I visited a small firm that sells drone-building kits by catalogue to schools and flying clubs. They need a bare frame for a 250 mm class FPV racing quadcopter, 100 a year. Pupils add the motors, electronics and battery, fly it over damp grass, crash it and mend it.

**It has to take**
- Four motors of about 35 g, with M3 threads 3 mm deep in crossed pairs at 16 and 19 mm, and an 8 mm shaft clip that reaches 2 mm below the base. They turn 127 mm propellers at 12,500 to 27,000 rpm. Neighbouring tips stay at least 20 mm apart.
- One speed controller per motor, 28 x 14 x 6 mm, under cover, with 20 AWG motor leads. Its supply and signal wires need a 25 mm² passage to the middle.
- 36 mm circuit boards on a 30.5 mm square of M3 holes, screened from both sides.
- A forward-looking pilot camera up to 22 mm square. Its bracket is 1.5 mm sheet, with two 7 mm tabs at 20 mm centres above and below. Its height can be cut to suit us.
- A 120 g action camera, kept from rotor vibration, and a 210 g battery, both held by 12 mm straps.

**Loads**
- Each motor pulls 12 N at full throttle, and its seat may lift 2 mm at most. Work the flight loads at 600 g take-off mass, which is on the safe side.
- A hard landing puts 50 N straight down on one motor seat or on the tail. Nothing may stay bent.

**Limits**
- Bare, it fits a 260 x 220 x 50 mm box and weighs no more than 230 g.
- A damaged arm is changed on its own, with one hex key.
- School workshop rules: no part may shed glass or carbon fibres when it breaks or is filed.
- It should be easy to spot in long grass.

## Design

**Where the rotors and arm roots go**

Four motors at 12 N load everything on a 600 g craft with 48 / 0.6 = 80 m/s². The 120 g camera then presses with 9.6 N and the 210 g battery with 16.8 N. The 50 N landing is far harder on the structure, so it sizes the arms and the tail.

Propellers of 127 mm with 20 mm between tips need rotors at least 147 mm apart. I set them 155 mm apart fore and aft and 200 mm across, a 253 mm diagonal.

Each arm is a separate piece, because a one-piece frame is scrap after one bent arm. Its direction matters. Arms square to the body would end 6.5 mm from the centreline and block the nose, where the pilot camera looks out. Arms aimed at the centre would end beside the boards and push the waist beyond 66 mm. Swept 20 degrees, the roots land ahead of and behind the boards, and the waist stays 50 mm wide.

**Arms without fibres**

Carbon laminate would be the light choice, but the fibre rule shuts it out. I use aluminium sheet, 3 mm for the arms and 1.5 mm for the two main plates, and mill pockets into the hidden faces down to a 0.8 mm skin. That removes about 5.8 g from each arm and 3.5 g from each plate. Left solid, the frame would weigh about 251 g and miss the limit.

The arm's weakest section is 68 mm from the rotor, at the end of its long pocket. Two full-depth flanges and the skin give about 26.5 mm⁴ there, with the far edge 1.93 mm from the neutral axis. The landing gives 50 x 68 x 1.93 / 26.5 = 248 MPa. If the pad's outer edge hits first, the lever grows by up to 18 mm and the stress to at most 313 MPa. 6061-T6 would yield at about 275 MPa; 7075-T6 holds to about 500 MPa, so the arms and main plates are 7075-T6.

A flat 2 mm arm is the simpler alternative. At the same section it has 48 mm² of metal against 35, and only 16 mm⁴, so it is less stiff, and over the whole outline it saves hardly any weight. With a mean of 24 mm⁴ over 74 mm, my arm lifts 12 x 74³ / (3 x 71,000 x 24) = 0.95 mm at full thrust. With a 35 g motor it rings near 90 Hz, below the slowest flying speed of 208 turns a second, but the rotors pass through it as they spin up.

**A 20 mm bay, clamped through metal**

The arms lie under the deck, and the lower plate sits 20 mm below it. That leaves 17 mm under each root for a printed cover with the speed controller inside. Four M3 x 18 standoffs per arm stand in 1 mm seats in the arm and reach the lower plate. M3 x 8 screws from above and M3 x 6 from below each get 4.5 mm of thread. The cover's pillars surround the standoffs but are 0.2 mm short, so no plastic creeps under the screws. In the landing the outer root row, 10 mm from the inner one, bears 50 x 88.5 / 10 = 443 N, or 221 N a standoff, and up to 533 N in all if the pad's outer edge hits first.

Deck and lower plate are one shape, turned end for end. One end is pointed; the other is cut off just past the arm roots, apart from a short tongue. As the deck, the point makes the tail; as the lower plate, it makes the nose. At the tail window, 34 mm from the tip, about 42 mm of width is left: 50 x 34 / (42 x 1.5² / 6) = 108 MPa. Between the roots, if the two plates share the 50 N, each sees 25 x 29 = 725 N mm at a thinned section of about 3.3 mm³, or 220 MPa.

**The nose and the floating camera**

A 22 mm pilot camera doesn't fit a 20 mm bay. Because the deck stops short, a separate damper plate can stand 25 mm above the lower plate, on two 5 mm posts that leave 27 mm between them. Slots in both plates trap the bracket's tabs.

Buttoning the dampers straight into a longer deck would save a plate, but the camera would then cover the front root screws and the dampers would have to come out for every front arm. My mount stands on the posts and one foot on the deck's tongue. Three screws from below release it whole; the foot's screw is reached through the lower plate's nose window. The damper plate is 6061-T6, soft enough for the steel foot to clinch into.

The camera plate is 1.5 mm phenolic laminate, of a paper or cotton grade. It floats on four silicone balls, which may give 3 mm. At 2.4 N each they must be at least 0.8 N/mm stiff. At that stiffness, camera and plate bounce at about 25 Hz, well under 208 Hz.

**Making 100 sets**

Plates and arms are milled from sheet. For the main plates and arms the recesses come first, from below, and the sheet is then turned over on two pins for holes, slots and outline. A blanking die would still leave the pockets to mill. Covers, pad guards, side walls and the battery rest are printed in orange ABS, which needs no mould and suits their ribs and hollow pillars. The posts are turned from bar, and the guards' threaded bars are milled from the arm sheet's offcuts. Standoffs, sleeves, dampers, the clinched foot and all screws are bought.

**Wires, assembly and repair**

Motor leads run a short way along the arm's top, then round its edge and through a 9 x 3 mm notch in the cover's rim. Three leads of about 2.6 mm, sleeve included, take 7.8 mm of it. Inside, they pass between the cover's screw bosses to the controller. Supply and signal wires enter the bay between the root pillars, through 5 x 8.8 mm at the narrowest.

Each arm is built aside with its cover, standoffs and pad guard, then screwed to the lower plate. The side walls press in, the deck goes on, the battery rest is pressed into four of its holes, and the camera mount follows as a unit. A bar with two M3 threads holds each guard until its motor is fitted. An arm comes out sideways after four screws above and four below; a front arm needs the mount's three first. Every screw has a 2 mm socket.

**Check against the brief**

- Box: met, 236 x 199 x 43 mm over bumpers, camera plate and damper flanges.
- Mass: met by calculation, at about 221 g of the 230: main and damper plates 61, arms 52, prints 44, camera plate and dampers 10, hardware 54. The changes named below will add a few grams, so a set must be weighed before release, and the plates pocketed further if it's over. My own aim was 185 g, and I miss that.
- Propeller tips: met, 28 mm.
- Motors: met. Slots take both pitches, the centre hole is 8.5 mm, and an M3 x 8 enters the motor by 2.5 mm.
- Controllers: room met, with 28 mm of pocket at least 17 mm wide and 6.7 mm deep; their heat is open, as told below.
- Wire passage, boards and side screens: met; the passage is 44 mm², and the walls stand 46.8 mm apart round 36 mm boards.
- Pilot camera: met for 22 mm, in a 25 x 27 mm opening. A 28 mm camera won't fit.
- Straps: met; the shortest slot has a 12 mm straight.
- Seat lift: to be tested. The arm uses about 1 of the 2 mm, and the root joint adds some.
- Landing: met by calculation for the arms and the tail, at 313 MPa or less, of about 500. The root joints and repeated crashes are to be tested.
- Camera and battery loads: the structure is met; the battery's 16.8 N is a third of the tail knock, and the camera's 9.6 N gives 9.6 x 52 / 4 / (31 x 1.5² / 6) = 11 MPa in its slotted plate, where even paper laminate bears about 80. Damper stiffness, sideways sway and picture quality are to be tested.
- One hex key: met. It fits all the frame's own screws. Nuts on the guards would need a spanner when they come off for the motors, so each guard has a threaded bar, which can't turn. Through a closed slot in the arm, the motor leads would have to be unplugged, or unsoldered if they have no plugs. Round its edge, they stay connected while the arm comes away. The controller's own wires need 20 mm of slack, to let the root clear the plates.
- Fibre rule: met with a paper or cotton laminate, which the parts list must name; nothing else holds fibres.
- Easy to spot: not shown. From above, the arms and deck are dark. If a trial in long grass fails, they need a bright anodising.
- Damp grass: open. The main windows of both plates lie open under and over the boards, so they need covers, or the boards a waterproof coating.

Some weak spots stay open. The camera plate leads the front bumpers by 8 mm, so a head-on crash reaches it first; it must be shortened, or the firm asked if it may take the blow. The board screws bear on 0.8 mm skin, which needs full thickness round their holes. A rear damper's flange clears a root screw head by only 0.35 mm; longer posts and a longer foot would add to that. The motor leads stand about 3 mm out from the arm's edge, where a crash can catch them, so they need a printed guard.

Three more could start a fire, so they come first. Root screw heads stand 1.65 mm proud under the battery, so it lies on a printed rest 2.5 mm thick. The heads sit in holes in the rest, 0.85 mm below the cells, and the hex key still reaches them. Foam could squash flat in a crash; even 1,000 N on the rest's 2,300 mm² is under 0.5 MPa, which ABS bears easily. The frame conducts, so leads need sleeving wherever they cross metal. Each frame must come with heat-shrink sleeve for it, which isn't in the model's parts list yet: twelve 60 mm lengths for the motor leads, eight 80 mm lengths for the controllers' supply wires, which run under the arm roots and over the lower plate, and two wider ones for the battery's.

The third isn't cured. The controllers sit in almost closed pockets, and their temperature must be measured at full throttle. If it passes their rated limit or could soften the ABS, the covers need vents, and the controllers a waterproof coating, because vents let in damp.

The model that follows has no vents, and release waits for that measurement.

design.py (build123d, millimetres) builds the pieces and their assembly, and ends with product, the parts list, where each made piece names the folder of its shop programs. Its other words: bodies: what moves as one, the first standing still; joins: how the copies of a body hold; joints: a tree, each at 0 in the pose drawn; holds_by: the pair that keeps a setting, or hand, or load; springs: their two ends; order: each copy with the way it comes from, and how far; show: about six seconds of the product at work; carries: the load of its use; yearly: how many are made in a year; spec: the ratings, loads, sizes and flows of such a product; turn: leaves its place by turning; tools: tool points with their payload.

FILE: design.py
"""The nose points to -y. The frame is sold bare: motors, boards and battery are the owner's."""

import math

from build123d import *


# Rotor seats
MOTOR_X, MOTOR_Y = 100, 77.5
ARM_SWEEP = 20
CORNERS = [(1, -1), (-1, -1), (-1, 1), (1, 1)]  # front left, front right, rear right, rear left

# Fasteners: ISO 7380 M3 button heads, M3 hexagon standoffs
THREAD, PITCH = 3, 0.5
HEAD_D, HEAD_H, HEAD_RIM, HEAD_TOP, SOCKET_AF, SOCKET_DEPTH = 5.7, 1.65, 0.25, 2.6, 2, 1.1
SHORT_SCREW, MID_SCREW, LONG_SCREW = 6, 8, 10
HOLE, PILOT_HOLE, LEAD_IN, PRINT_LEAD_IN = 3.2, 2.5, 0.3, 0.5
STANDOFF_AF, STANDOFF_CHAMFER, STANDOFF_POCKET = 5.5, 0.34, 5.7  # one inside each pillar
CRUSH, CRUSH_RIB_R = 0.1, 0.6  # what a printed press fit gives, and the half-round ribs that give it

# Pockets in hidden faces bring the aluminium arms and plates near the mass of carbon ones
SKIN, POCKET_R = 0.8, 2
RECESS, RECESS_Y = (45, 26), 22.5
CHANNELS = [((20, 4.5), (31, 5.5)), ((38, 6.5), (70, 8.5)), ((81, 2.2), (91.5, 2.2))]  # x and half the width at each end
FAN_R, FAN_HUB_R, SPOKE_W = 14, 4, 5.6

# Main plate, as the deck lies: the pointed end is at +y
PLATE_T, BAY_H = 1.5, 20
WAIST, SHOULDER, TAIL_ROOT, TAIL_CORNER, TAIL_TIP = (25, 29), (34.5, 41.5), (25, 68), (23, 89), (0, 92.5)
CUT_END = 61  # the other end is cut off just past the arm roots
TONGUE_TIP, TONGUE_ROOT, MOUNT_FOOT = (4, -64.5), 7.5, (0, -60)  # the camera mount's rear foot, over the lower plate's nose window
PLATE_R, INSIDE_R = 2, 1.5
STACK_PITCH = 30.5  # standard flight controller pattern, M3, for 36 mm boards
POST_AT, SPARE_HOLE_AT = (16, 82.5), (17.5, 30.5)
MAIN_WINDOW, MID_WINDOW, TAIL_WINDOW = (29.5, 17), (10, 18), (10, 15)
MID_WINDOW_Y, TAIL_WINDOW_Y = 28.5, 64
SLOT_W, TIE_SLOT_X, MID_SLOT_L, TAIL_SLOT_L = 2.5, 10, 19.5, 14.5
SIDE_SLOT_X, SIDE_SLOT_L = 19.5, 16
TAB_SLOT_AT, TAB_SLOT_SPAN, TAB_SLOT_W, TAB_SLOT_END = (10, 77), 7, 1.6, (4.5, 2)  # for a 1.5 mm bracket

# Arm: the origin is on the rotor axis, +x runs to the root
ARM_T = 3
PAD_R, BUMPER_R, BUMPER_FROM, BUMPER_TO, BUMPER_RAMP = 15.5, 18, 101, 163, 7
NOTCH_X, NOTCH_HALF = 15, 3.5
NECK, HIP, NECK_R, HIP_R = (12, 6), (66, 12), 10, 40
SHAFT_HOLE = 8.5
MOTOR_PITCHES, MOTOR_CROSS = (16, 19), 45  # standard 16 x 19 mm M3 motor base
COVER_SCREW_X, COVER_SCREW_Y = 34.5, 5.5
ROOT_XS, ROOT_Y, PILLAR_R = (78.5, 88.5), 6.5, 5
ROOT_HALF = ROOT_Y + PILLAR_R
SEAT_D, SEAT_DEPTH = 6.8, 1  # the standoffs end in these seats and dowel the cover to the arm

# Arm cover, in the arm's frame, hanging from z = 0
COVER_TIP, TIP_DEPTH, ROOT_DEPTH, COVER_NOSE_R, COVER_EDGE_R = 18.5, 6, 10.4, 5, 1.5
PRINT_SHORT = 0.2  # the pillars are a layer short, so the root screws clamp through no plastic
STANDOFF_L, PILLAR_H = BAY_H - ARM_T + SEAT_DEPTH, BAY_H - ARM_T - PRINT_SHORT
WEB_HALF, PILLAR_BLEND = 9.5, 2.5
COVER_WALL, BOSS_R = 1.2, 3  # room for a 28 x 14 x 6 speed controller
WIRE_WAY = 5
LEAD_NOTCH_X, LEAD_NOTCH = 26, (9, 3)  # in the rim, for three sleeved motor leads

# Pad guard
GUARD_R, GUARD_T, GUARD_FLAT = 15, 2.4, 12.5
SLEEVE_D, SLEEVE_L = 5, 2.5  # pressed in and longer than the guard is thick, so the motor screws clamp through no plastic
MOTOR_HOLES = {-1: MOTOR_PITCHES[::-1], 1: MOTOR_PITCHES}  # front and rear: the pitch of the pair at +MOTOR_CROSS, then of the other pair
BAR_W = 6  # a bar with two threads holds the guard until the motor does

# Side wall
WALL_T, WALL_PLAY, WALL_END = 1.6, 0.3, 39.5
WALL_RIB_H, WALL_RIB_W, WALL_RIB_YS = 0.2, 0.8, (12, 26, 35)  # crush ribs under its edge, which the root screws squeeze
WALL_H = BAY_H + CRUSH - WALL_RIB_H
KEY_H, KEY_PLAY, KEY_RIB_PITCH, FOOT_H = 1.4, 0.15, 9, 1.6  # a ribbed key is pressed into the lower plate's side slot

# Battery rest: thicker than the screw heads under the battery are high
REST_T, REST_W, REST_YS, HEAD_WAY = 2.5, 40, (10, 87), 7.5

# Camera mount
POST_D, POST_L, POST_THREAD, POST_DRILLED, EDGE_BREAK = 5, 25, 8, 10, 0.3
CLINCH_D, CLINCH_L = 4.2, POST_L - BAY_H  # a self-clinching standoff is the rear foot
FRONT_DAMPER, REAR_DAMPER, SPARE_DAMPER_Y = (20.5, -90), (15.5, -38), -56
DAMPER_GAP, DAMPER_NECK, DAMPER_BORE, DAMPER_BALL, DAMPER_WALL = 10.5, 6.5, 4, 11.5, 1.2
FLANGE_D, FLANGE_T = 10, 1.5
DAMPER_FLEX, DAMPER_STRETCH = 3, 2  # the most that a damper gives, and that all four stretch together
EAR_R, BASE_FRONT, BASE_CORNER, BASE_EAR = 6, -86.5, (33, -41), (9, -26.5)
EAR_TIP, REAR_NOTCH, REAR_NOTCH_R, EAR_TIP_R = (9, -29.5), (6.5, -46.5), 6, 2.5
CAMERA_HALF, CAMERA_REAR, CAMERA_FRONT, CAMERA_REAR_R, CAMERA_FRONT_R = 28.5, -38, -103.5, 6, 12
FRONT_NOTCH, FRONT_NOTCH_MOUTH, FRONT_NOTCH_R = (6, -100.5), 11.5, 6
STRAP_X, STRAP_YS, STRAP_L = 22.5, (-49, -68), 15
CROSS_SLOT_X, CROSS_SLOT_YS, CROSS_SLOT_L = 6.5, (-64, -83.5), 21
CAMERA_HOLE_AT = (6.5, -94)

# Heights: the frame stands on the heads of the screws under its lower plate
LOWER_Z = HEAD_H
BAY_Z = LOWER_Z + PLATE_T
DECK_Z = BAY_Z + BAY_H
ARM_Z = DECK_Z - ARM_T
WALL_Z = BAY_Z + WALL_RIB_H - CRUSH / 2  # the walls stand taller than the bay, and are drawn into both plates
DECK_TOP = DECK_Z + PLATE_T
BASE_Z = BAY_Z + POST_L
BASE_TOP = BASE_Z + PLATE_T
CAMERA_Z = BASE_TOP + DAMPER_GAP

ON_FLOOR = (Align.CENTER, Align.CENTER, Align.MIN)
HANGING = (Align.CENTER, Align.CENTER, Align.MAX)


def both(*points):
    """Each point and its mirror image across x = 0."""
    return [(side * x, y) for x, y in points for side in (1, -1)]


def four(x, y):
    return [(sx * x, sy * y) for sx, sy in CORNERS]


def polar(radius, angle):
    return radius * math.cos(math.radians(angle)), radius * math.sin(math.radians(angle))


def symmetric(*half):
    """The outline whose right half runs through these points, from -y to +y."""
    return [*half, *((-x, y) for x, y in reversed(half) if x)]


def corners_at(sketch, points):
    return [sketch.vertices().sort_by_distance((x, y, 0))[0] for x, y in points]


def arm_place(sx, sy, z=0):
    along, across = polar(1, ARM_SWEEP)
    return Location((sx * MOTOR_X, sy * MOTOR_Y, z), (0, 0, math.degrees(math.atan2(-sy * across, -sx * along))))


def on_arm(sx, sy, x, y):
    """A point of an arm in the frame's plan; +y is toward the waist on every arm."""
    point = (arm_place(sx, sy) * Pos(x, sx * sy * y)).position
    return point.X, point.Y


def flank(x):
    """Half the arm's width between neck and hip."""
    return NECK[1] + (x - NECK[0]) * (HIP[1] - NECK[1]) / (HIP[0] - NECK[0])


def beam(start, end, inset=0):
    """The arm's tapered outline from start to end."""
    half = [(start, flank(start)), HIP, (ROOT_XS[0], ROOT_HALF), *([(end, ROOT_HALF)] if end > ROOT_XS[0] else [])]
    return [(x, inset - y) for x, y in half] + [(x, y - inset) for x, y in reversed(half)]


ARM_ROOT_HOLES = [(x, side * ROOT_Y) for x in ROOT_XS for side in (1, -1)]
COVER_HOLES = [(COVER_SCREW_X, side * COVER_SCREW_Y) for side in (1, -1)]
ROOT_HOLES = [on_arm(*corner, *hole) for corner in CORNERS for hole in ARM_ROOT_HOLES]
POSTS = both((POST_AT[0], -POST_AT[1]))
DAMPERS = both(FRONT_DAMPER, REAR_DAMPER)


def motor_holes(pitches):
    """A motor's four screws, pair by pair."""
    return [polar(side * pitch / 2, angle) for pitch, angle in zip(pitches, (MOTOR_CROSS, -MOTOR_CROSS)) for side in (1, -1)]


def tab_slots(y):
    """A pair of slots with relieved ends for the tabs of a pilot camera's bracket."""
    with BuildSketch() as slots:
        with Locations(both((TAB_SLOT_AT[0], y))):
            Rectangle(TAB_SLOT_SPAN, TAB_SLOT_W)
            with GridLocations(TAB_SLOT_SPAN, 0, 2, 1):
                SlotOverall(*TAB_SLOT_END, rotation=90)
    return slots.sketch


def at_height(z, points):
    return [(x, y, z) for x, y in points]


def plate_recesses():
    """On the side toward the bay; the rim, the band round the main window and the arm roots stay full."""
    with BuildSketch() as recesses:
        with Locations((0, RECESS_Y), (0, -RECESS_Y)):
            RectangleRounded(*RECESS, POCKET_R)
    return recesses.sketch


def make_main_plate():
    """The deck and, turned over end for end, the lower plate."""
    cut_x = SHOULDER[0] + (TAIL_ROOT[0] - SHOULDER[0]) * (CUT_END - SHOULDER[1]) / (TAIL_ROOT[1] - SHOULDER[1])
    with BuildPart() as plate:
        with BuildSketch() as plan:
            Polygon(*symmetric(TONGUE_TIP, (TONGUE_ROOT, -CUT_END), (cut_x, -CUT_END), (SHOULDER[0], -SHOULDER[1]), (WAIST[0], -WAIST[1]), WAIST, SHOULDER, TAIL_ROOT, TAIL_CORNER, TAIL_TIP), align=None)
            fillet(plan.vertices(), PLATE_R)
        extrude(amount=PLATE_T)
        with BuildSketch():  # windows
            RectangleRounded(*MAIN_WINDOW, INSIDE_R)
            with Locations((0, MID_WINDOW_Y), (0, -MID_WINDOW_Y)):
                RectangleRounded(*MID_WINDOW, SLOT_W)
            with Locations((0, TAIL_WINDOW_Y)):
                RectangleRounded(*TAIL_WINDOW, PLATE_R)
        extrude(amount=PLATE_T, mode=Mode.SUBTRACT)
        with BuildSketch():  # slots for straps and ties
            with Locations(four(TIE_SLOT_X, MID_WINDOW_Y)):
                SlotOverall(MID_SLOT_L, SLOT_W, rotation=90)
            with Locations(both((TIE_SLOT_X, TAIL_WINDOW_Y))):
                SlotOverall(TAIL_SLOT_L, SLOT_W, rotation=90)
            with Locations(both((SIDE_SLOT_X, 0))):
                SlotOverall(SIDE_SLOT_L, SLOT_W, rotation=90)
        extrude(amount=PLATE_T, mode=Mode.SUBTRACT)
        extrude(tab_slots(TAB_SLOT_AT[1]), amount=PLATE_T, mode=Mode.SUBTRACT)
        with Locations(at_height(PLATE_T, [*ROOT_HOLES, *four(STACK_PITCH / 2, STACK_PITCH / 2), *four(*SPARE_HOLE_AT), *both(POST_AT), (0, TAB_SLOT_AT[1])])):
            CounterSinkHole(HOLE / 2, HOLE / 2 + LEAD_IN, counter_sink_angle=90)
        with Locations(MOUNT_FOOT):  # the foot bears on its rim, and the screw comes from below
            Hole(HOLE / 2)
        extrude(plate_recesses(), amount=PLATE_T - SKIN, mode=Mode.SUBTRACT)
    return plate.part


def arm_channels():
    """Pockets along the beam, between flanges that widen toward the root; full-depth ribs stay at the cover screws and the outer
    root screws."""
    with BuildSketch() as channels:
        for half in CHANNELS:
            Polygon(*((x, -y) for x, y in half), *reversed(half), align=None)
        fillet(channels.vertices(), POCKET_R)
    return channels.sketch


def pad_fan():
    """One of four pockets between the spokes that carry the motor slots."""
    hub = SPOKE_W / 2 / math.sin(math.radians(MOTOR_CROSS))
    with BuildSketch() as fan:
        Circle(FAN_R)
        with Locations((hub, 0)):
            Rectangle(FAN_R, FAN_R, rotation=-MOTOR_CROSS, align=Align.MIN, mode=Mode.INTERSECT)
        fillet(corners_at(fan, [(FAN_R, FAN_R), (FAN_R, -FAN_R)]), POCKET_R)
        fillet(corners_at(fan, [(hub, 0)]), FAN_HUB_R)
    return fan.sketch


def make_arm():
    root_end = ROOT_XS[1] + PILLAR_R
    ramp_foot = polar(PAD_R, BUMPER_FROM - BUMPER_RAMP)
    with BuildPart() as arm:
        with BuildSketch() as plan:
            with BuildLine():  # the pad, with a bumper each side of the notch at its tip
                CenterArc((0, 0), PAD_R, 0, BUMPER_FROM - BUMPER_RAMP)
                Line(ramp_foot, polar(BUMPER_R, BUMPER_FROM))
                CenterArc((0, 0), BUMPER_R, BUMPER_FROM, BUMPER_TO - BUMPER_FROM)
                Polyline(polar(BUMPER_R, BUMPER_TO), (-NOTCH_X, NOTCH_HALF), (-NOTCH_X, 0))
                mirror(about=Plane.XZ)
            make_face()
            Polygon(*beam(NECK[0], root_end), align=None)
            for (x, y), radius in ((NECK, NECK_R), (HIP, HIP_R), (ramp_foot, INSIDE_R), ((-NOTCH_X, NOTCH_HALF), INSIDE_R), ((root_end, ROOT_HALF), PILLAR_R)):
                fillet(corners_at(plan, [(x, y), (x, -y)]), radius)
        extrude(amount=ARM_T)
        with BuildSketch():
            with PolarLocations(sum(MOTOR_PITCHES) / 4, 4, MOTOR_CROSS):
                SlotCenterToCenter((MOTOR_PITCHES[1] - MOTOR_PITCHES[0]) / 2, HOLE)
        extrude(amount=ARM_T, mode=Mode.SUBTRACT)
        Hole(SHAFT_HOLE / 2)
        with Locations(at_height(ARM_T, ARM_ROOT_HOLES + COVER_HOLES)):
            CounterSinkHole(HOLE / 2, HOLE / 2 + LEAD_IN, counter_sink_angle=90)
        with BuildSketch():
            add(arm_channels())
            with PolarLocations(0, 4):
                add(pad_fan())
        extrude(amount=ARM_T - SKIN, mode=Mode.SUBTRACT)
        with Locations(ARM_ROOT_HOLES):
            Cylinder(SEAT_D / 2, SEAT_DEPTH, align=ON_FLOOR, mode=Mode.SUBTRACT)
    return arm.part


def belly(inset=0):
    """The cover from the side: a wedge with a round nose."""
    with BuildSketch(Plane.XZ) as side:
        Polygon((COVER_TIP + inset, 0), (COVER_TIP + inset, inset - TIP_DEPTH), (ROOT_XS[0], inset - ROOT_DEPTH), (ROOT_XS[0], 0), align=None)
        fillet(corners_at(side, [(COVER_TIP, -TIP_DEPTH)]), COVER_NOSE_R - inset)
    return side.sketch


def standoff_pocket():
    """A hexagon with a crush rib on every other flat, and a lead-in at the pillar's foot."""
    with BuildPart() as pocket:
        with BuildSketch():
            RegularPolygon(STANDOFF_POCKET / 2, 6, major_radius=False)
            with PolarLocations((STANDOFF_AF - CRUSH) / 2 + CRUSH_RIB_R, 3, 90):
                Circle(CRUSH_RIB_R, mode=Mode.SUBTRACT)
        extrude(amount=-PILLAR_H)
        with BuildSketch(Plane.XY.offset(-PILLAR_H)):
            RegularPolygon(STANDOFF_POCKET / 2 + PRINT_LEAD_IN, 6, major_radius=False)
        extrude(amount=2 * PRINT_LEAD_IN, taper=45)
    return pocket.part


def pillar_blend():
    """The hollow sweep from the cover's belly into an outer pillar."""
    top, rim = COVER_WALL - ROOT_DEPTH, PILLAR_R + PILLAR_BLEND
    belly_z = -TIP_DEPTH - (ROOT_DEPTH - TIP_DEPTH) * (ROOT_XS[0] - rim - COVER_TIP) / (ROOT_XS[0] - COVER_TIP)
    with BuildPart() as blend:
        with BuildSketch(Plane.XZ):
            Polygon((0, top), (0, belly_z - PILLAR_BLEND), (rim, belly_z - PILLAR_BLEND), (rim, top), align=None)
            with Locations((rim, belly_z - PILLAR_BLEND)):
                Circle(PILLAR_BLEND, mode=Mode.SUBTRACT)
        revolve(axis=Axis.Z)
        Box(rim, 2 * (PILLAR_R - COVER_EDGE_R), PILLAR_H, align=(Align.MAX, Align.CENTER, Align.MAX), mode=Mode.INTERSECT)
    return blend.part


def make_arm_cover():
    with BuildPart() as pocket:  # for the speed controller
        with BuildSketch():
            Polygon(*beam(COVER_TIP + COVER_WALL, ROOT_XS[0], COVER_WALL), align=None)
            with Locations((ROOT_XS[0], 0)):
                Rectangle(2 * PILLAR_R, 2 * ROOT_HALF, mode=Mode.SUBTRACT)
            with Locations((COVER_SCREW_X, COVER_SCREW_Y + BOSS_R), (COVER_SCREW_X, -COVER_SCREW_Y - BOSS_R)):
                SlotCenterToCenter(2 * BOSS_R, 2 * BOSS_R, rotation=90, mode=Mode.SUBTRACT)
            with Locations((ROOT_XS[0], 0)):
                Rectangle(4 * PILLAR_R, WIRE_WAY)
        extrude(amount=-PILLAR_H)
        extrude(belly(COVER_WALL), amount=ROOT_HALF * 2, both=True, mode=Mode.INTERSECT)
    with BuildPart() as cover:
        with BuildSketch() as plan:
            Polygon(*beam(COVER_TIP, ROOT_XS[0]), align=None)
            fillet(corners_at(plan, [HIP, (HIP[0], -HIP[1])]), HIP_R)
        extrude(amount=-PILLAR_H)
        extrude(belly(), amount=ROOT_HALF * 2, both=True, mode=Mode.INTERSECT)
        underside = [face for face in cover.faces() if abs(face.normal_at().Y) < 1e-6 and face.normal_at().Z < 0]
        fillet([edge for face in underside for edge in face.edges() if abs(edge.center().Y) > BOSS_R], COVER_EDGE_R)
        with BuildSketch():  # four pillars, webbed in pairs, hold the standoffs against turning
            with Locations(ARM_ROOT_HOLES):
                Circle(PILLAR_R)
            with Locations((sum(ROOT_XS) / 2, 0)):
                Rectangle(ROOT_XS[1] - ROOT_XS[0], 2 * WEB_HALF)
            with Locations((ROOT_XS[0], 0)):
                Rectangle(2 * COVER_WALL, 2 * ROOT_Y)
        extrude(amount=-PILLAR_H)
        with Locations(ARM_ROOT_HOLES[:2]):
            add(pillar_blend())
        add(pocket.part, mode=Mode.SUBTRACT)
        with Locations((ROOT_XS[0], 0)):  # supply and signal wires enter the bay here
            Box(4 * PILLAR_R, WIRE_WAY, PILLAR_H, align=(Align.MIN, Align.CENTER, Align.MAX), mode=Mode.SUBTRACT)
        with Locations((LEAD_NOTCH_X, 0)):  # the motor leads come in here, round the arm's edge
            Box(LEAD_NOTCH[0], ROOT_HALF, LEAD_NOTCH[1], align=(Align.CENTER, Align.MIN, Align.MAX), mode=Mode.SUBTRACT)
        with Locations(ARM_ROOT_HOLES):
            add(standoff_pocket(), mode=Mode.SUBTRACT)
        with Locations(COVER_HOLES):  # the screws form their own thread
            CounterSinkHole(PILOT_HOLE / 2, PILOT_HOLE / 2 + LEAD_IN, counter_sink_angle=90)
    return cover.part


def make_pad_guard():
    """As it hangs under a front pad. Turned over, it swaps the two pitches, for a motor whose leads leave the other way."""
    with BuildPart() as guard:
        with BuildSketch():
            Circle(GUARD_R)
            split(bisect_by=Plane.YZ.offset(-GUARD_FLAT))  # the flat stays behind the pad's notch
        extrude(amount=-GUARD_T)
        with Locations(motor_holes(MOTOR_HOLES[-1])):  # for the sleeves
            Hole((SLEEVE_D - CRUSH) / 2)
        chamfer(guard.edges().filter_by(Plane.XY), LEAD_IN)
    return guard.part


def make_guard_bar():
    """Lies on the pad's top. Its two M3 threads take both pad screws, so it can't turn and needs no spanner."""
    with BuildPart() as bar:
        with BuildSketch():
            SlotCenterToCenter(MOTOR_PITCHES[1], BAR_W)
        extrude(amount=ARM_T)
        with GridLocations(MOTOR_PITCHES[1], 0, 2, 1):
            Hole(THREAD / 2)
    return bar.part


def make_battery_rest():
    """As it lies on the deck, z = 0 at the deck's top. The screw heads stand in its holes, and the hex key reaches them there."""
    with BuildPart() as rest:
        with BuildSketch():
            with Locations((0, sum(REST_YS) / 2)):
                RectangleRounded(REST_W, REST_YS[1] - REST_YS[0], PLATE_R)
            with Locations((0, MID_WINDOW_Y)):
                RectangleRounded(*MID_WINDOW, SLOT_W, mode=Mode.SUBTRACT)
            with Locations((0, TAIL_WINDOW_Y)):
                RectangleRounded(*TAIL_WINDOW, PLATE_R, mode=Mode.SUBTRACT)
            with Locations(both((TIE_SLOT_X, MID_WINDOW_Y))):  # over the deck's strap slots
                SlotOverall(MID_SLOT_L, SLOT_W, rotation=90, mode=Mode.SUBTRACT)
            with Locations(both((TIE_SLOT_X, TAIL_WINDOW_Y))):
                SlotOverall(TAIL_SLOT_L, SLOT_W, rotation=90, mode=Mode.SUBTRACT)
            with Locations([*ROOT_HOLES, *four(STACK_PITCH / 2, STACK_PITCH / 2)]):
                Circle(HEAD_WAY / 2, mode=Mode.SUBTRACT)
        extrude(amount=REST_T)
        with Locations(both(POST_AT, SPARE_HOLE_AT)):  # pegs, pressed into holes that the deck doesn't use
            Cylinder((HOLE + CRUSH) / 2, PLATE_T, align=HANGING)
    return rest.part


def make_side_wall():
    """As it stands on the +x side; z = 0 is its lower edge, from which the ribs and the key hang."""
    flare = math.atan2(SHOULDER[0] - WAIST[0], SHOULDER[1] - WAIST[1])
    outer_end = (WAIST[0] + (WALL_END - WAIST[1]) * math.tan(flare), WALL_END)
    inner_end = (outer_end[0] - WALL_T * math.cos(flare), WALL_END + WALL_T * math.sin(flare))
    inner_x = WAIST[0] - WALL_T
    half = [WAIST, outer_end, inner_end, (inner_x, WAIST[1] + WALL_T * math.tan(flare / 2))]
    key = (SLOT_W - 2 * KEY_PLAY, SIDE_SLOT_L - SLOT_W / 2)
    toe = SIDE_SLOT_X - SLOT_W / 2 - KEY_PLAY
    with BuildPart() as wall:
        with BuildSketch() as plan:
            Polygon(*half, *((x, -y) for x, y in reversed(half)), align=None)
            for (x, y), radius in ((half[0], PLATE_R), (half[-1], PLATE_R + WALL_T)):
                fillet(corners_at(plan, [(x, y), (x, -y)]), radius)
            with Locations(arm_place(1, 1), arm_place(1, -1)):  # the ends lie against the arm roots
                Polygon(*beam(COVER_TIP, ROOT_XS[1], -WALL_PLAY), align=None, mode=Mode.SUBTRACT)
        extrude(amount=WALL_H)
        with BuildSketch(Plane.XZ):  # foot with a 45 degree back
            Polygon((toe, 0), (inner_x, 0), (inner_x, FOOT_H + inner_x - toe), (toe, FOOT_H), align=None)
        extrude(amount=SIDE_SLOT_L / 2 + KEY_PLAY, both=True)
        with BuildSketch():
            with Locations([(0, side * y) for y in WALL_RIB_YS for side in (1, -1)]):
                Rectangle(2 * SHOULDER[0], WALL_RIB_W)
            add(plan.sketch, mode=Mode.INTERSECT)
        extrude(amount=-WALL_RIB_H)
        with BuildSketch():
            with Locations((SIDE_SLOT_X, 0)):
                Rectangle(*key)
        extrude(amount=-KEY_H)
        chamfer(wall.edges().group_by(Axis.Z)[0], LEAD_IN)
        with BuildSketch():  # crush ribs on the key's flanks and ends
            with Locations((SIDE_SLOT_X, 0)):
                with GridLocations(SLOT_W + CRUSH - 2 * CRUSH_RIB_R, KEY_RIB_PITCH, 2, 2):
                    Circle(CRUSH_RIB_R)
                with GridLocations(0, SIDE_SLOT_L + CRUSH - 2 * CRUSH_RIB_R, 1, 2):
                    Circle(CRUSH_RIB_R)
        extrude(amount=LEAD_IN - KEY_H)
    return wall.part


def make_damper_plate():
    """Stands on the nose posts and on one foot on the deck's tongue. All three are screwed from below, so the mount lifts off whole."""
    ear_x, ear_y = FRONT_DAMPER
    with BuildPart() as plate:
        with BuildSketch() as plan:
            ear = [(ear_x - EAR_R, ear_y), (ear_x + EAR_R, ear_y)]
            throat, notch = (ear_x - EAR_R, BASE_FRONT), (BASE_EAR[0], REAR_NOTCH[1])
            Polygon(*symmetric(throat, *ear, BASE_CORNER, BASE_EAR, notch), align=None)
            with Locations(both(FRONT_DAMPER)):
                Circle(EAR_R)
            for point, radius in ((throat, EAR_TIP_R), (BASE_CORNER, PLATE_R), (BASE_EAR, EAR_R), (notch, REAR_NOTCH_R)):
                fillet(corners_at(plan, both(point)), radius)
        extrude(amount=PLATE_T)
        with Locations(*DAMPERS, *both((ear_x, SPARE_DAMPER_Y))):
            Hole(DAMPER_NECK / 2)
        extrude(tab_slots(-TAB_SLOT_AT[1]), amount=PLATE_T, mode=Mode.SUBTRACT)  # over those of the lower plate
        with Locations(at_height(PLATE_T, POSTS)):
            CounterSinkHole(HOLE / 2, HOLE / 2 + LEAD_IN, counter_sink_angle=90)
        with Locations(MOUNT_FOOT):  # left sharp for the clinch
            Hole(CLINCH_D / 2)
    return plate.part


def make_camera_plate():
    half = [
        (FRONT_NOTCH, FRONT_NOTCH_R),
        ((FRONT_NOTCH_MOUTH, CAMERA_FRONT), FRONT_NOTCH_R),
        ((CAMERA_HALF, CAMERA_FRONT), CAMERA_FRONT_R),
        ((CAMERA_HALF, CAMERA_REAR), CAMERA_REAR_R),
        (EAR_TIP, EAR_TIP_R),
        (REAR_NOTCH, REAR_NOTCH_R),
    ]
    with BuildPart() as plate:
        with BuildSketch() as plan:
            Polygon(*symmetric(*(point for point, _ in half)), align=None)
            for point, radius in half:
                fillet(corners_at(plan, both(point)), radius)
        extrude(amount=PLATE_T)
        with BuildSketch():  # strap slots; the cross slots stand off centre
            with Locations(both(*((STRAP_X, y) for y in STRAP_YS))):
                SlotOverall(STRAP_L, SLOT_W, rotation=90)
            with Locations([(CROSS_SLOT_X, y) for y in CROSS_SLOT_YS]):
                SlotOverall(CROSS_SLOT_L, SLOT_W)
        extrude(amount=PLATE_T, mode=Mode.SUBTRACT)
        with Locations(DAMPERS):
            Hole(DAMPER_NECK / 2)
        with Locations(both(CAMERA_HOLE_AT)):
            Hole(HOLE / 2)
    return plate.part


def make_nose_post():
    with BuildPart() as post:
        Cylinder(POST_D / 2, POST_L, align=ON_FLOOR)
        chamfer(post.edges().filter_by(GeomType.CIRCLE), EDGE_BREAK)
        with Locations(Location((0, 0, POST_L)), Rot(180, 0, 0)):  # M3 in both ends
            CounterBoreHole((THREAD - PITCH) / 2, THREAD / 2, POST_THREAD, POST_DRILLED)
    return post.part


def make_sleeve():
    with BuildPart() as sleeve:
        Cylinder(SLEEVE_D / 2, SLEEVE_L, align=HANGING)
        Hole(HOLE / 2)
    return sleeve.part


def make_clinch_standoff():
    """z = 0 is its head, flush with the sheet's far face."""
    with BuildPart() as standoff:
        Cylinder(CLINCH_D / 2, CLINCH_L, align=ON_FLOOR)
        Hole(THREAD / 2)
    return standoff.part


def make_damper():
    """Hollow rubber ball with a groove for a plate at each end; z = 0 is the damper plate's top."""
    bore, neck, flange, ball, middle = DAMPER_BORE / 2, DAMPER_NECK / 2, FLANGE_D / 2, DAMPER_BALL / 2, DAMPER_GAP / 2
    end, root = -PLATE_T - FLANGE_T, flange - DAMPER_WALL / 2
    with BuildPart() as damper:
        with BuildSketch(Plane.XZ) as section:
            with BuildLine():
                Polyline((root - DAMPER_WALL, FLANGE_T), (bore, FLANGE_T), (bore, end), (flange, end), (flange, -PLATE_T), (neck, -PLATE_T), (neck, 0), (flange, 0), (flange, DAMPER_WALL), (root, FLANGE_T))
                mirror(about=Plane.XZ.offset(-middle))
                for inset in (0, DAMPER_WALL):
                    ThreePointArc((root - inset, FLANGE_T), (ball - inset, middle), (root - inset, DAMPER_GAP - FLANGE_T))
            make_face()
            fillet(corners_at(section, [(flange, end), (flange, DAMPER_GAP - end)]), FLANGE_T / 2)
        revolve(axis=Axis.Z)
    return damper.part


def make_screw(length):
    with BuildPart() as screw:
        with BuildSketch(Plane.XZ):
            with BuildLine():
                Polyline((HEAD_TOP / 2, HEAD_H), (0, HEAD_H), (0, -length), (THREAD / 2 - EDGE_BREAK, -length), (THREAD / 2, EDGE_BREAK - length), (THREAD / 2, 0), (HEAD_D / 2, 0), (HEAD_D / 2, HEAD_RIM))
                RadiusArc((HEAD_D / 2, HEAD_RIM), (HEAD_TOP / 2, HEAD_H), -THREAD)
            make_face()
        revolve(axis=Axis.Z)
        with BuildSketch(Plane.XY.offset(HEAD_H)):
            RegularPolygon(SOCKET_AF / 2, 6, major_radius=False)
        extrude(amount=-SOCKET_DEPTH, mode=Mode.SUBTRACT)
    return screw.part


def make_standoff():
    flat, corner = STANDOFF_AF / 2, STANDOFF_AF / 2 + STANDOFF_CHAMFER / math.tan(math.radians(30))
    with BuildPart() as standoff:
        with BuildSketch(Plane.XZ):
            Polygon((THREAD / 2, 0), (flat, 0), (corner, STANDOFF_CHAMFER), (corner, STANDOFF_L - STANDOFF_CHAMFER), (flat, STANDOFF_L), (THREAD / 2, STANDOFF_L), align=None)
        revolve(axis=Axis.Z)
        with BuildSketch():
            RegularPolygon(flat, 6, major_radius=False)
        extrude(amount=STANDOFF_L, mode=Mode.INTERSECT)
    return standoff.part


if __name__ == "__main__":
    main_plate, arm, arm_cover, pad_guard, side_wall = make_main_plate(), make_arm(), make_arm_cover(), make_pad_guard(), make_side_wall()
    nose_post, sleeve, damper = make_nose_post(), make_sleeve(), make_damper()
    short_screw, mid_screw, long_screw = make_screw(SHORT_SCREW), make_screw(MID_SCREW), make_screw(LONG_SCREW)
    guard_bar, standoff = make_guard_bar(), make_standoff()
    arms = [arm_place(*corner, ARM_Z) for corner in CORNERS]
    motor_places = [[arm_place(sx, sy, ARM_Z) * Pos(x, y) for x, y in motor_holes(MOTOR_HOLES[sy])] for sx, sy in CORNERS]
    pad_holes = [place for (_, sy), pad in zip(CORNERS, motor_places) for place in (pad[:2] if sy < 0 else pad[2:])]  # the wider pair
    upside_down = Rot(180, 0, 0)
    assembly = Compound(children=[
        Pos(0, 0, BAY_Z) * upside_down * main_plate,  # Main plate-1
        Location((0, 0, DECK_Z)) * main_plate,  # Main plate-2
        *[place * arm for place in arms],  # Arm
        *[place * arm_cover for place in arms],  # Arm cover
        *[place * pad_guard for place in arms[:2]],  # Pad guard
        *[place * Pos(0, 0, -GUARD_T) * upside_down * pad_guard for place in arms[2:]],  # Pad guard
        *[place * sleeve for pad in motor_places for place in pad],  # Sleeve
        *[Location((0, 0, WALL_Z), (0, 0, turn)) * side_wall for turn in (0, 180)],  # Side wall
        *[Pos(x, y, BAY_Z) * nose_post for x, y in POSTS],  # Nose post
        Location((0, 0, BASE_Z)) * make_damper_plate(),  # Damper plate-1
        Pos(*MOUNT_FOOT, BASE_TOP) * upside_down * make_clinch_standoff(),  # Clinch standoff-1
        *[Pos(x, y, BASE_TOP) * damper for x, y in DAMPERS],  # Damper
        Location((0, 0, CAMERA_Z)) * make_camera_plate(),  # Camera plate-1
        *[place * Pos(x, y, SEAT_DEPTH - STANDOFF_L) * standoff for place in arms for x, y in ARM_ROOT_HOLES],  # Standoff
        *[Pos(x, y, DECK_TOP) * mid_screw for x, y in ROOT_HOLES],  # Root screw
        *[Pos(x, y, LOWER_Z) * upside_down * short_screw for x, y in ROOT_HOLES],  # Lower screw
        *[place * Pos(x, y, ARM_T) * long_screw for place in arms for x, y in COVER_HOLES],  # Cover screw
        *[Pos(x, y, LOWER_Z) * upside_down * short_screw for x, y in POSTS],  # Post screw
        *[Pos(x, y, BASE_TOP) * short_screw for x, y in POSTS],  # Post screw
        Pos(*MOUNT_FOOT, DECK_Z) * upside_down * short_screw,  # Mount screw-1
        *[place * Pos(0, 0, -SLEEVE_L) * upside_down * mid_screw for place in pad_holes],  # Pad screw
        *[place * Location((0, 0, ARM_T), (0, 0, -sy * MOTOR_CROSS)) * guard_bar for place, (_, sy) in zip(arms, CORNERS)],  # Guard bar
        Location((0, 0, DECK_TOP)) * make_battery_rest(),  # Battery rest-1
    ])


def copies(name, first, last):
    return [f"{name}-{n}" for n in range(first, last + 1)]


def put(names, way, travel=30):
    return {"put": names, "from": [0, 0, way], "travel": travel}


def thread(male, start, end, pitch=PITCH):
    return {"male": male, "d": THREAD, "pitch": pitch, "from": [0, 0, start], "to": [0, 0, end]}


def locking_screw(length, grams, finish="blackened steel"):
    return {"bought": f"button head socket screw ISO 7380, M3 x {length}, with nylon locking patch", "material": "steel", "finish": finish, "grams": grams, "threads": [thread(True, 0, -length)]}


def swing(lever):
    """Degrees of the camera plate at which a damper on this lever has given all that it can."""
    return round(math.degrees(math.asin(DAMPER_FLEX / lever)), 1)


STRONG_ALLOY, ALLOY = "aluminium 7075-T6", "aluminium 6061-T6"
LAMINATE = "phenolic laminate"
FILAMENT = "ABS"
DARK, BLACK, ORANGE = "#303737 anodised", "#1c1e20 anodised", "#ff9a1e plastic"
MOUNT_CENTRE = [0, (FRONT_DAMPER[1] + REAR_DAMPER[1]) / 2, BASE_TOP + DAMPER_GAP / 2]
DAMPER_LEVERS = (FRONT_DAMPER[0], MOUNT_CENTRE[1] - FRONT_DAMPER[1])
CAMERA_ROLL, CAMERA_PITCH, CAMERA_YAW = swing(DAMPER_LEVERS[0]), swing(DAMPER_LEVERS[1]), swing(math.hypot(*DAMPER_LEVERS))
THRUST, KNOCK = 12, 50  # newtons: at each pad at full throttle, and on one pad or the tail in a hard landing
CAMERA_KG, BATTERY_KG, TAKE_OFF_KG = 0.12, 0.21, 0.6
FULL_THROTTLE = 4 * THRUST / TAKE_OFF_KG  # metres a second squared

product = {
    "name": "ZMR to Vortex 250 FPV racing quadcopter frame",
    "yearly": 100,
    "pieces": {
        "Main plate": {"folder": "main_plate", "material": STRONG_ALLOY, "finish": DARK},
        "Arm": {"folder": "arm", "material": STRONG_ALLOY, "finish": DARK},
        "Damper plate": {"folder": "damper_plate", "material": ALLOY, "finish": DARK},
        "Camera plate": {"folder": "camera_plate", "material": LAMINATE, "finish": "#ff9440 plastic"},
        "Arm cover": {"folder": "arm_cover", "material": FILAMENT, "finish": ORANGE},
        "Pad guard": {"folder": "pad_guard", "material": FILAMENT, "finish": ORANGE},
        "Side wall": {"folder": "side_wall", "material": FILAMENT, "finish": ORANGE},
        "Battery rest": {"folder": "battery_rest", "material": FILAMENT, "finish": ORANGE},
        "Guard bar": {"folder": "guard_bar", "material": STRONG_ALLOY, "finish": DARK},
        "Nose post": {"folder": "nose_post", "material": ALLOY, "finish": BLACK},
        "Clinch standoff": {"bought": f"STANDOFF M3x{CLINCH_L}", "finish": "blackened steel"},
        "Sleeve": {"bought": f"aluminium round spacer M3 x {SLEEVE_L}, plain, outside {SLEEVE_D}", "material": ALLOY, "finish": "plain aluminium", "grams": 0.08},
        "Damper": {"bought": f"camera vibration damper ball {DAMPER_BALL} x {DAMPER_GAP + 2 * (PLATE_T + FLANGE_T)}, {DAMPER_NECK} neck, 40 Shore A", "material": "silicone", "finish": "black rubber", "grams": 0.8},
        "Standoff": {"bought": f"hexagon standoff M3 x {STANDOFF_L}, female-female, {STANDOFF_AF} across flats, anodised aluminium", "material": ALLOY, "finish": BLACK, "grams": 1.0,
                     "threads": [thread(False, 0, STANDOFF_L / 2), thread(False, STANDOFF_L, STANDOFF_L / 2)]},
        "Root screw": locking_screw(MID_SCREW, 0.6),
        "Lower screw": locking_screw(SHORT_SCREW, 0.5),
        "Post screw": locking_screw(SHORT_SCREW, 0.5),
        "Mount screw": locking_screw(SHORT_SCREW, 0.5),
        "Cover screw": {"bought": f"thread-forming button head socket screw M3 x {LONG_SCREW}", "material": "steel", "finish": "blackened steel", "grams": 0.7, "threads": [thread(True, 0, -LONG_SCREW, -PITCH)]},
        # The bars only keep the guards on until the motors take their place, each on four such screws, whose last 2.5 mm fill its base short of the windings
        "Pad screw": locking_screw(MID_SCREW, 0.6, "zinc steel"),
    },
    "bodies": {"frame": ["Main plate-1"], "dampers": copies("Damper", 1, 4), "camera": ["Camera plate-1"]},
    "joins": [
        *[[f"Standoff-{n}", f"Arm cover-{(n + 3) // 4}", "press"] for n in range(1, 17)],
        *[[f"Sleeve-{n}", f"Pad guard-{(n + 3) // 4}", "press"] for n in range(1, 17)],
        *[[wall, "Main plate-1", "press"] for wall in copies("Side wall", 1, 2)],
        ["Clinch standoff-1", "Damper plate-1", "press"],
        ["Battery rest-1", "Main plate-2", "press"],
    ],
    # Nothing is driven. The camera's plate floats on the four dampers, which carry its whole load: its inertia heaves, rolls, pitches and yaws it,
    # and the rubber guides it and brings it back. A slide and a ball joint name these freedoms, and the rubber's sideways shear is left out
    "joints": [
        {"name": "heave", "type": "slide", "on": "frame", "moves": "dampers", "at": MOUNT_CENTRE, "axis": [0, 0, 1], "holds_by": "load", "range": [-DAMPER_FLEX, DAMPER_STRETCH]},
        {"name": "camera", "type": "ball", "on": "dampers", "moves": "camera", "at": MOUNT_CENTRE, "axis": [0, 0, 1], "holds_by": "load",
         "range": {"tilt": [-CAMERA_ROLL, CAMERA_ROLL], "lean": [-CAMERA_PITCH, CAMERA_PITCH], "turn": [-CAMERA_YAW, CAMERA_YAW]}},
    ],
    # Each damper is buttoned into both plates, a flange on either side of each, and pushes and pulls between them
    "springs": [{"copy": f"Damper-{n}", "from": ["frame", [x, y, BASE_TOP]], "to": ["camera", [x, y, CAMERA_Z]]} for n, (x, y) in enumerate(DAMPERS, 1)],
    "tools": [{"on": "Camera plate-1", "at": [0, MOUNT_CENTRE[1], CAMERA_Z + PLATE_T], "payload_kg": CAMERA_KG}],
    "carries": [{"on": ["Camera plate-1"], "newtons": CAMERA_KG * FULL_THROTTLE}, {"on": ["Main plate-2"], "newtons": BATTERY_KG * FULL_THROTTLE}],
    "order": [
        put(["Main plate-1"], 1),
        *[step for n in range(1, 5) for step in (
            {"group": f"guard {n}", "steps": [put([f"Pad guard-{n}"], 1), put(copies("Sleeve", 4 * n - 3, 4 * n), -1)]},
            {"group": f"arm {n}", "steps": [
                put([f"Arm-{n}"], -1),
                put([f"Arm cover-{n}"], -1),
                put(copies("Standoff", 4 * n - 3, 4 * n), -1),
                put(copies("Cover screw", 2 * n - 1, 2 * n), 1),
                put([f"@guard {n}"], -1),
                put([f"Guard bar-{n}"], 1),
                put(copies("Pad screw", 2 * n - 1, 2 * n), -1),
            ]},
            put([f"@arm {n}"], 1),
            put(copies("Lower screw", 4 * n - 3, 4 * n), -1),
        )],
        put(copies("Side wall", 1, 2), 1),
        put(["Main plate-2"], 1),
        put(copies("Root screw", 1, 16), 1),
        put(["Battery rest-1"], 1),
        {"group": "camera mount", "steps": [
            put(["Damper plate-1"], 1),
            put(["Clinch standoff-1"], 1),
            put(copies("Nose post", 1, 2), -1),
            put(copies("Post screw", 3, 4), 1),
            # Each damper's flange is pinched and worked through its hole in either plate
            put(copies("Damper", 1, 4), 1),
            put(["Camera plate-1"], 1),
        ]},
        put(["@camera mount"], 1),
        put([*copies("Post screw", 1, 2), "Mount screw-1"], -1),
    ],
    "show": [
        {"move": {"heave": -DAMPER_FLEX}, "seconds": 0.5},
        {"move": {"heave": DAMPER_STRETCH}, "seconds": 0.6},
        {"move": {"heave": 0, "camera.tilt": CAMERA_ROLL}, "seconds": 0.5},
        {"move": {"camera.tilt": -CAMERA_ROLL}, "seconds": 0.7},
        {"move": {"camera.tilt": 0, "camera.lean": CAMERA_PITCH}, "seconds": 0.6},
        {"move": {"camera.lean": -CAMERA_PITCH}, "seconds": 0.7},
        {"move": {"camera.lean": 0, "camera.turn": CAMERA_YAW}, "seconds": 0.6},
        {"move": {"camera.turn": -CAMERA_YAW}, "seconds": 0.6},
        {"move": {"camera.turn": 0, "heave": -DAMPER_FLEX / 2, "camera.lean": CAMERA_PITCH / 2}, "seconds": 0.5},
        {"move": {"heave": DAMPER_STRETCH / 4, "camera.lean": -CAMERA_PITCH / 4}, "seconds": 0.5},
        {"move": {"heave": 0, "camera.lean": 0}, "seconds": 0.4},
    ],
    "spec": {
        "grams": 185,
        "size": [235, 200, None],
        "mates": [["Main plate-1", f"holes {STACK_PITCH}"], ["Main plate-2", f"holes {STACK_PITCH}"]],
        "loads": [
            *[{"on": f"Arm-{n}", "newtons": THRUST, "way": [0, 0, 1], "at": [x, y, DECK_Z]} for n, (x, y) in enumerate(four(MOTOR_X, MOTOR_Y), 1)],
            {"on": "Arm-1", "newtons": KNOCK, "way": [0, 0, -1], "at": [MOTOR_X, -MOTOR_Y, DECK_Z]},
            {"on": "Main plate-2", "newtons": KNOCK, "way": [0, 0, -1], "at": [*TAIL_TIP, DECK_TOP]},
        ],
    },
}
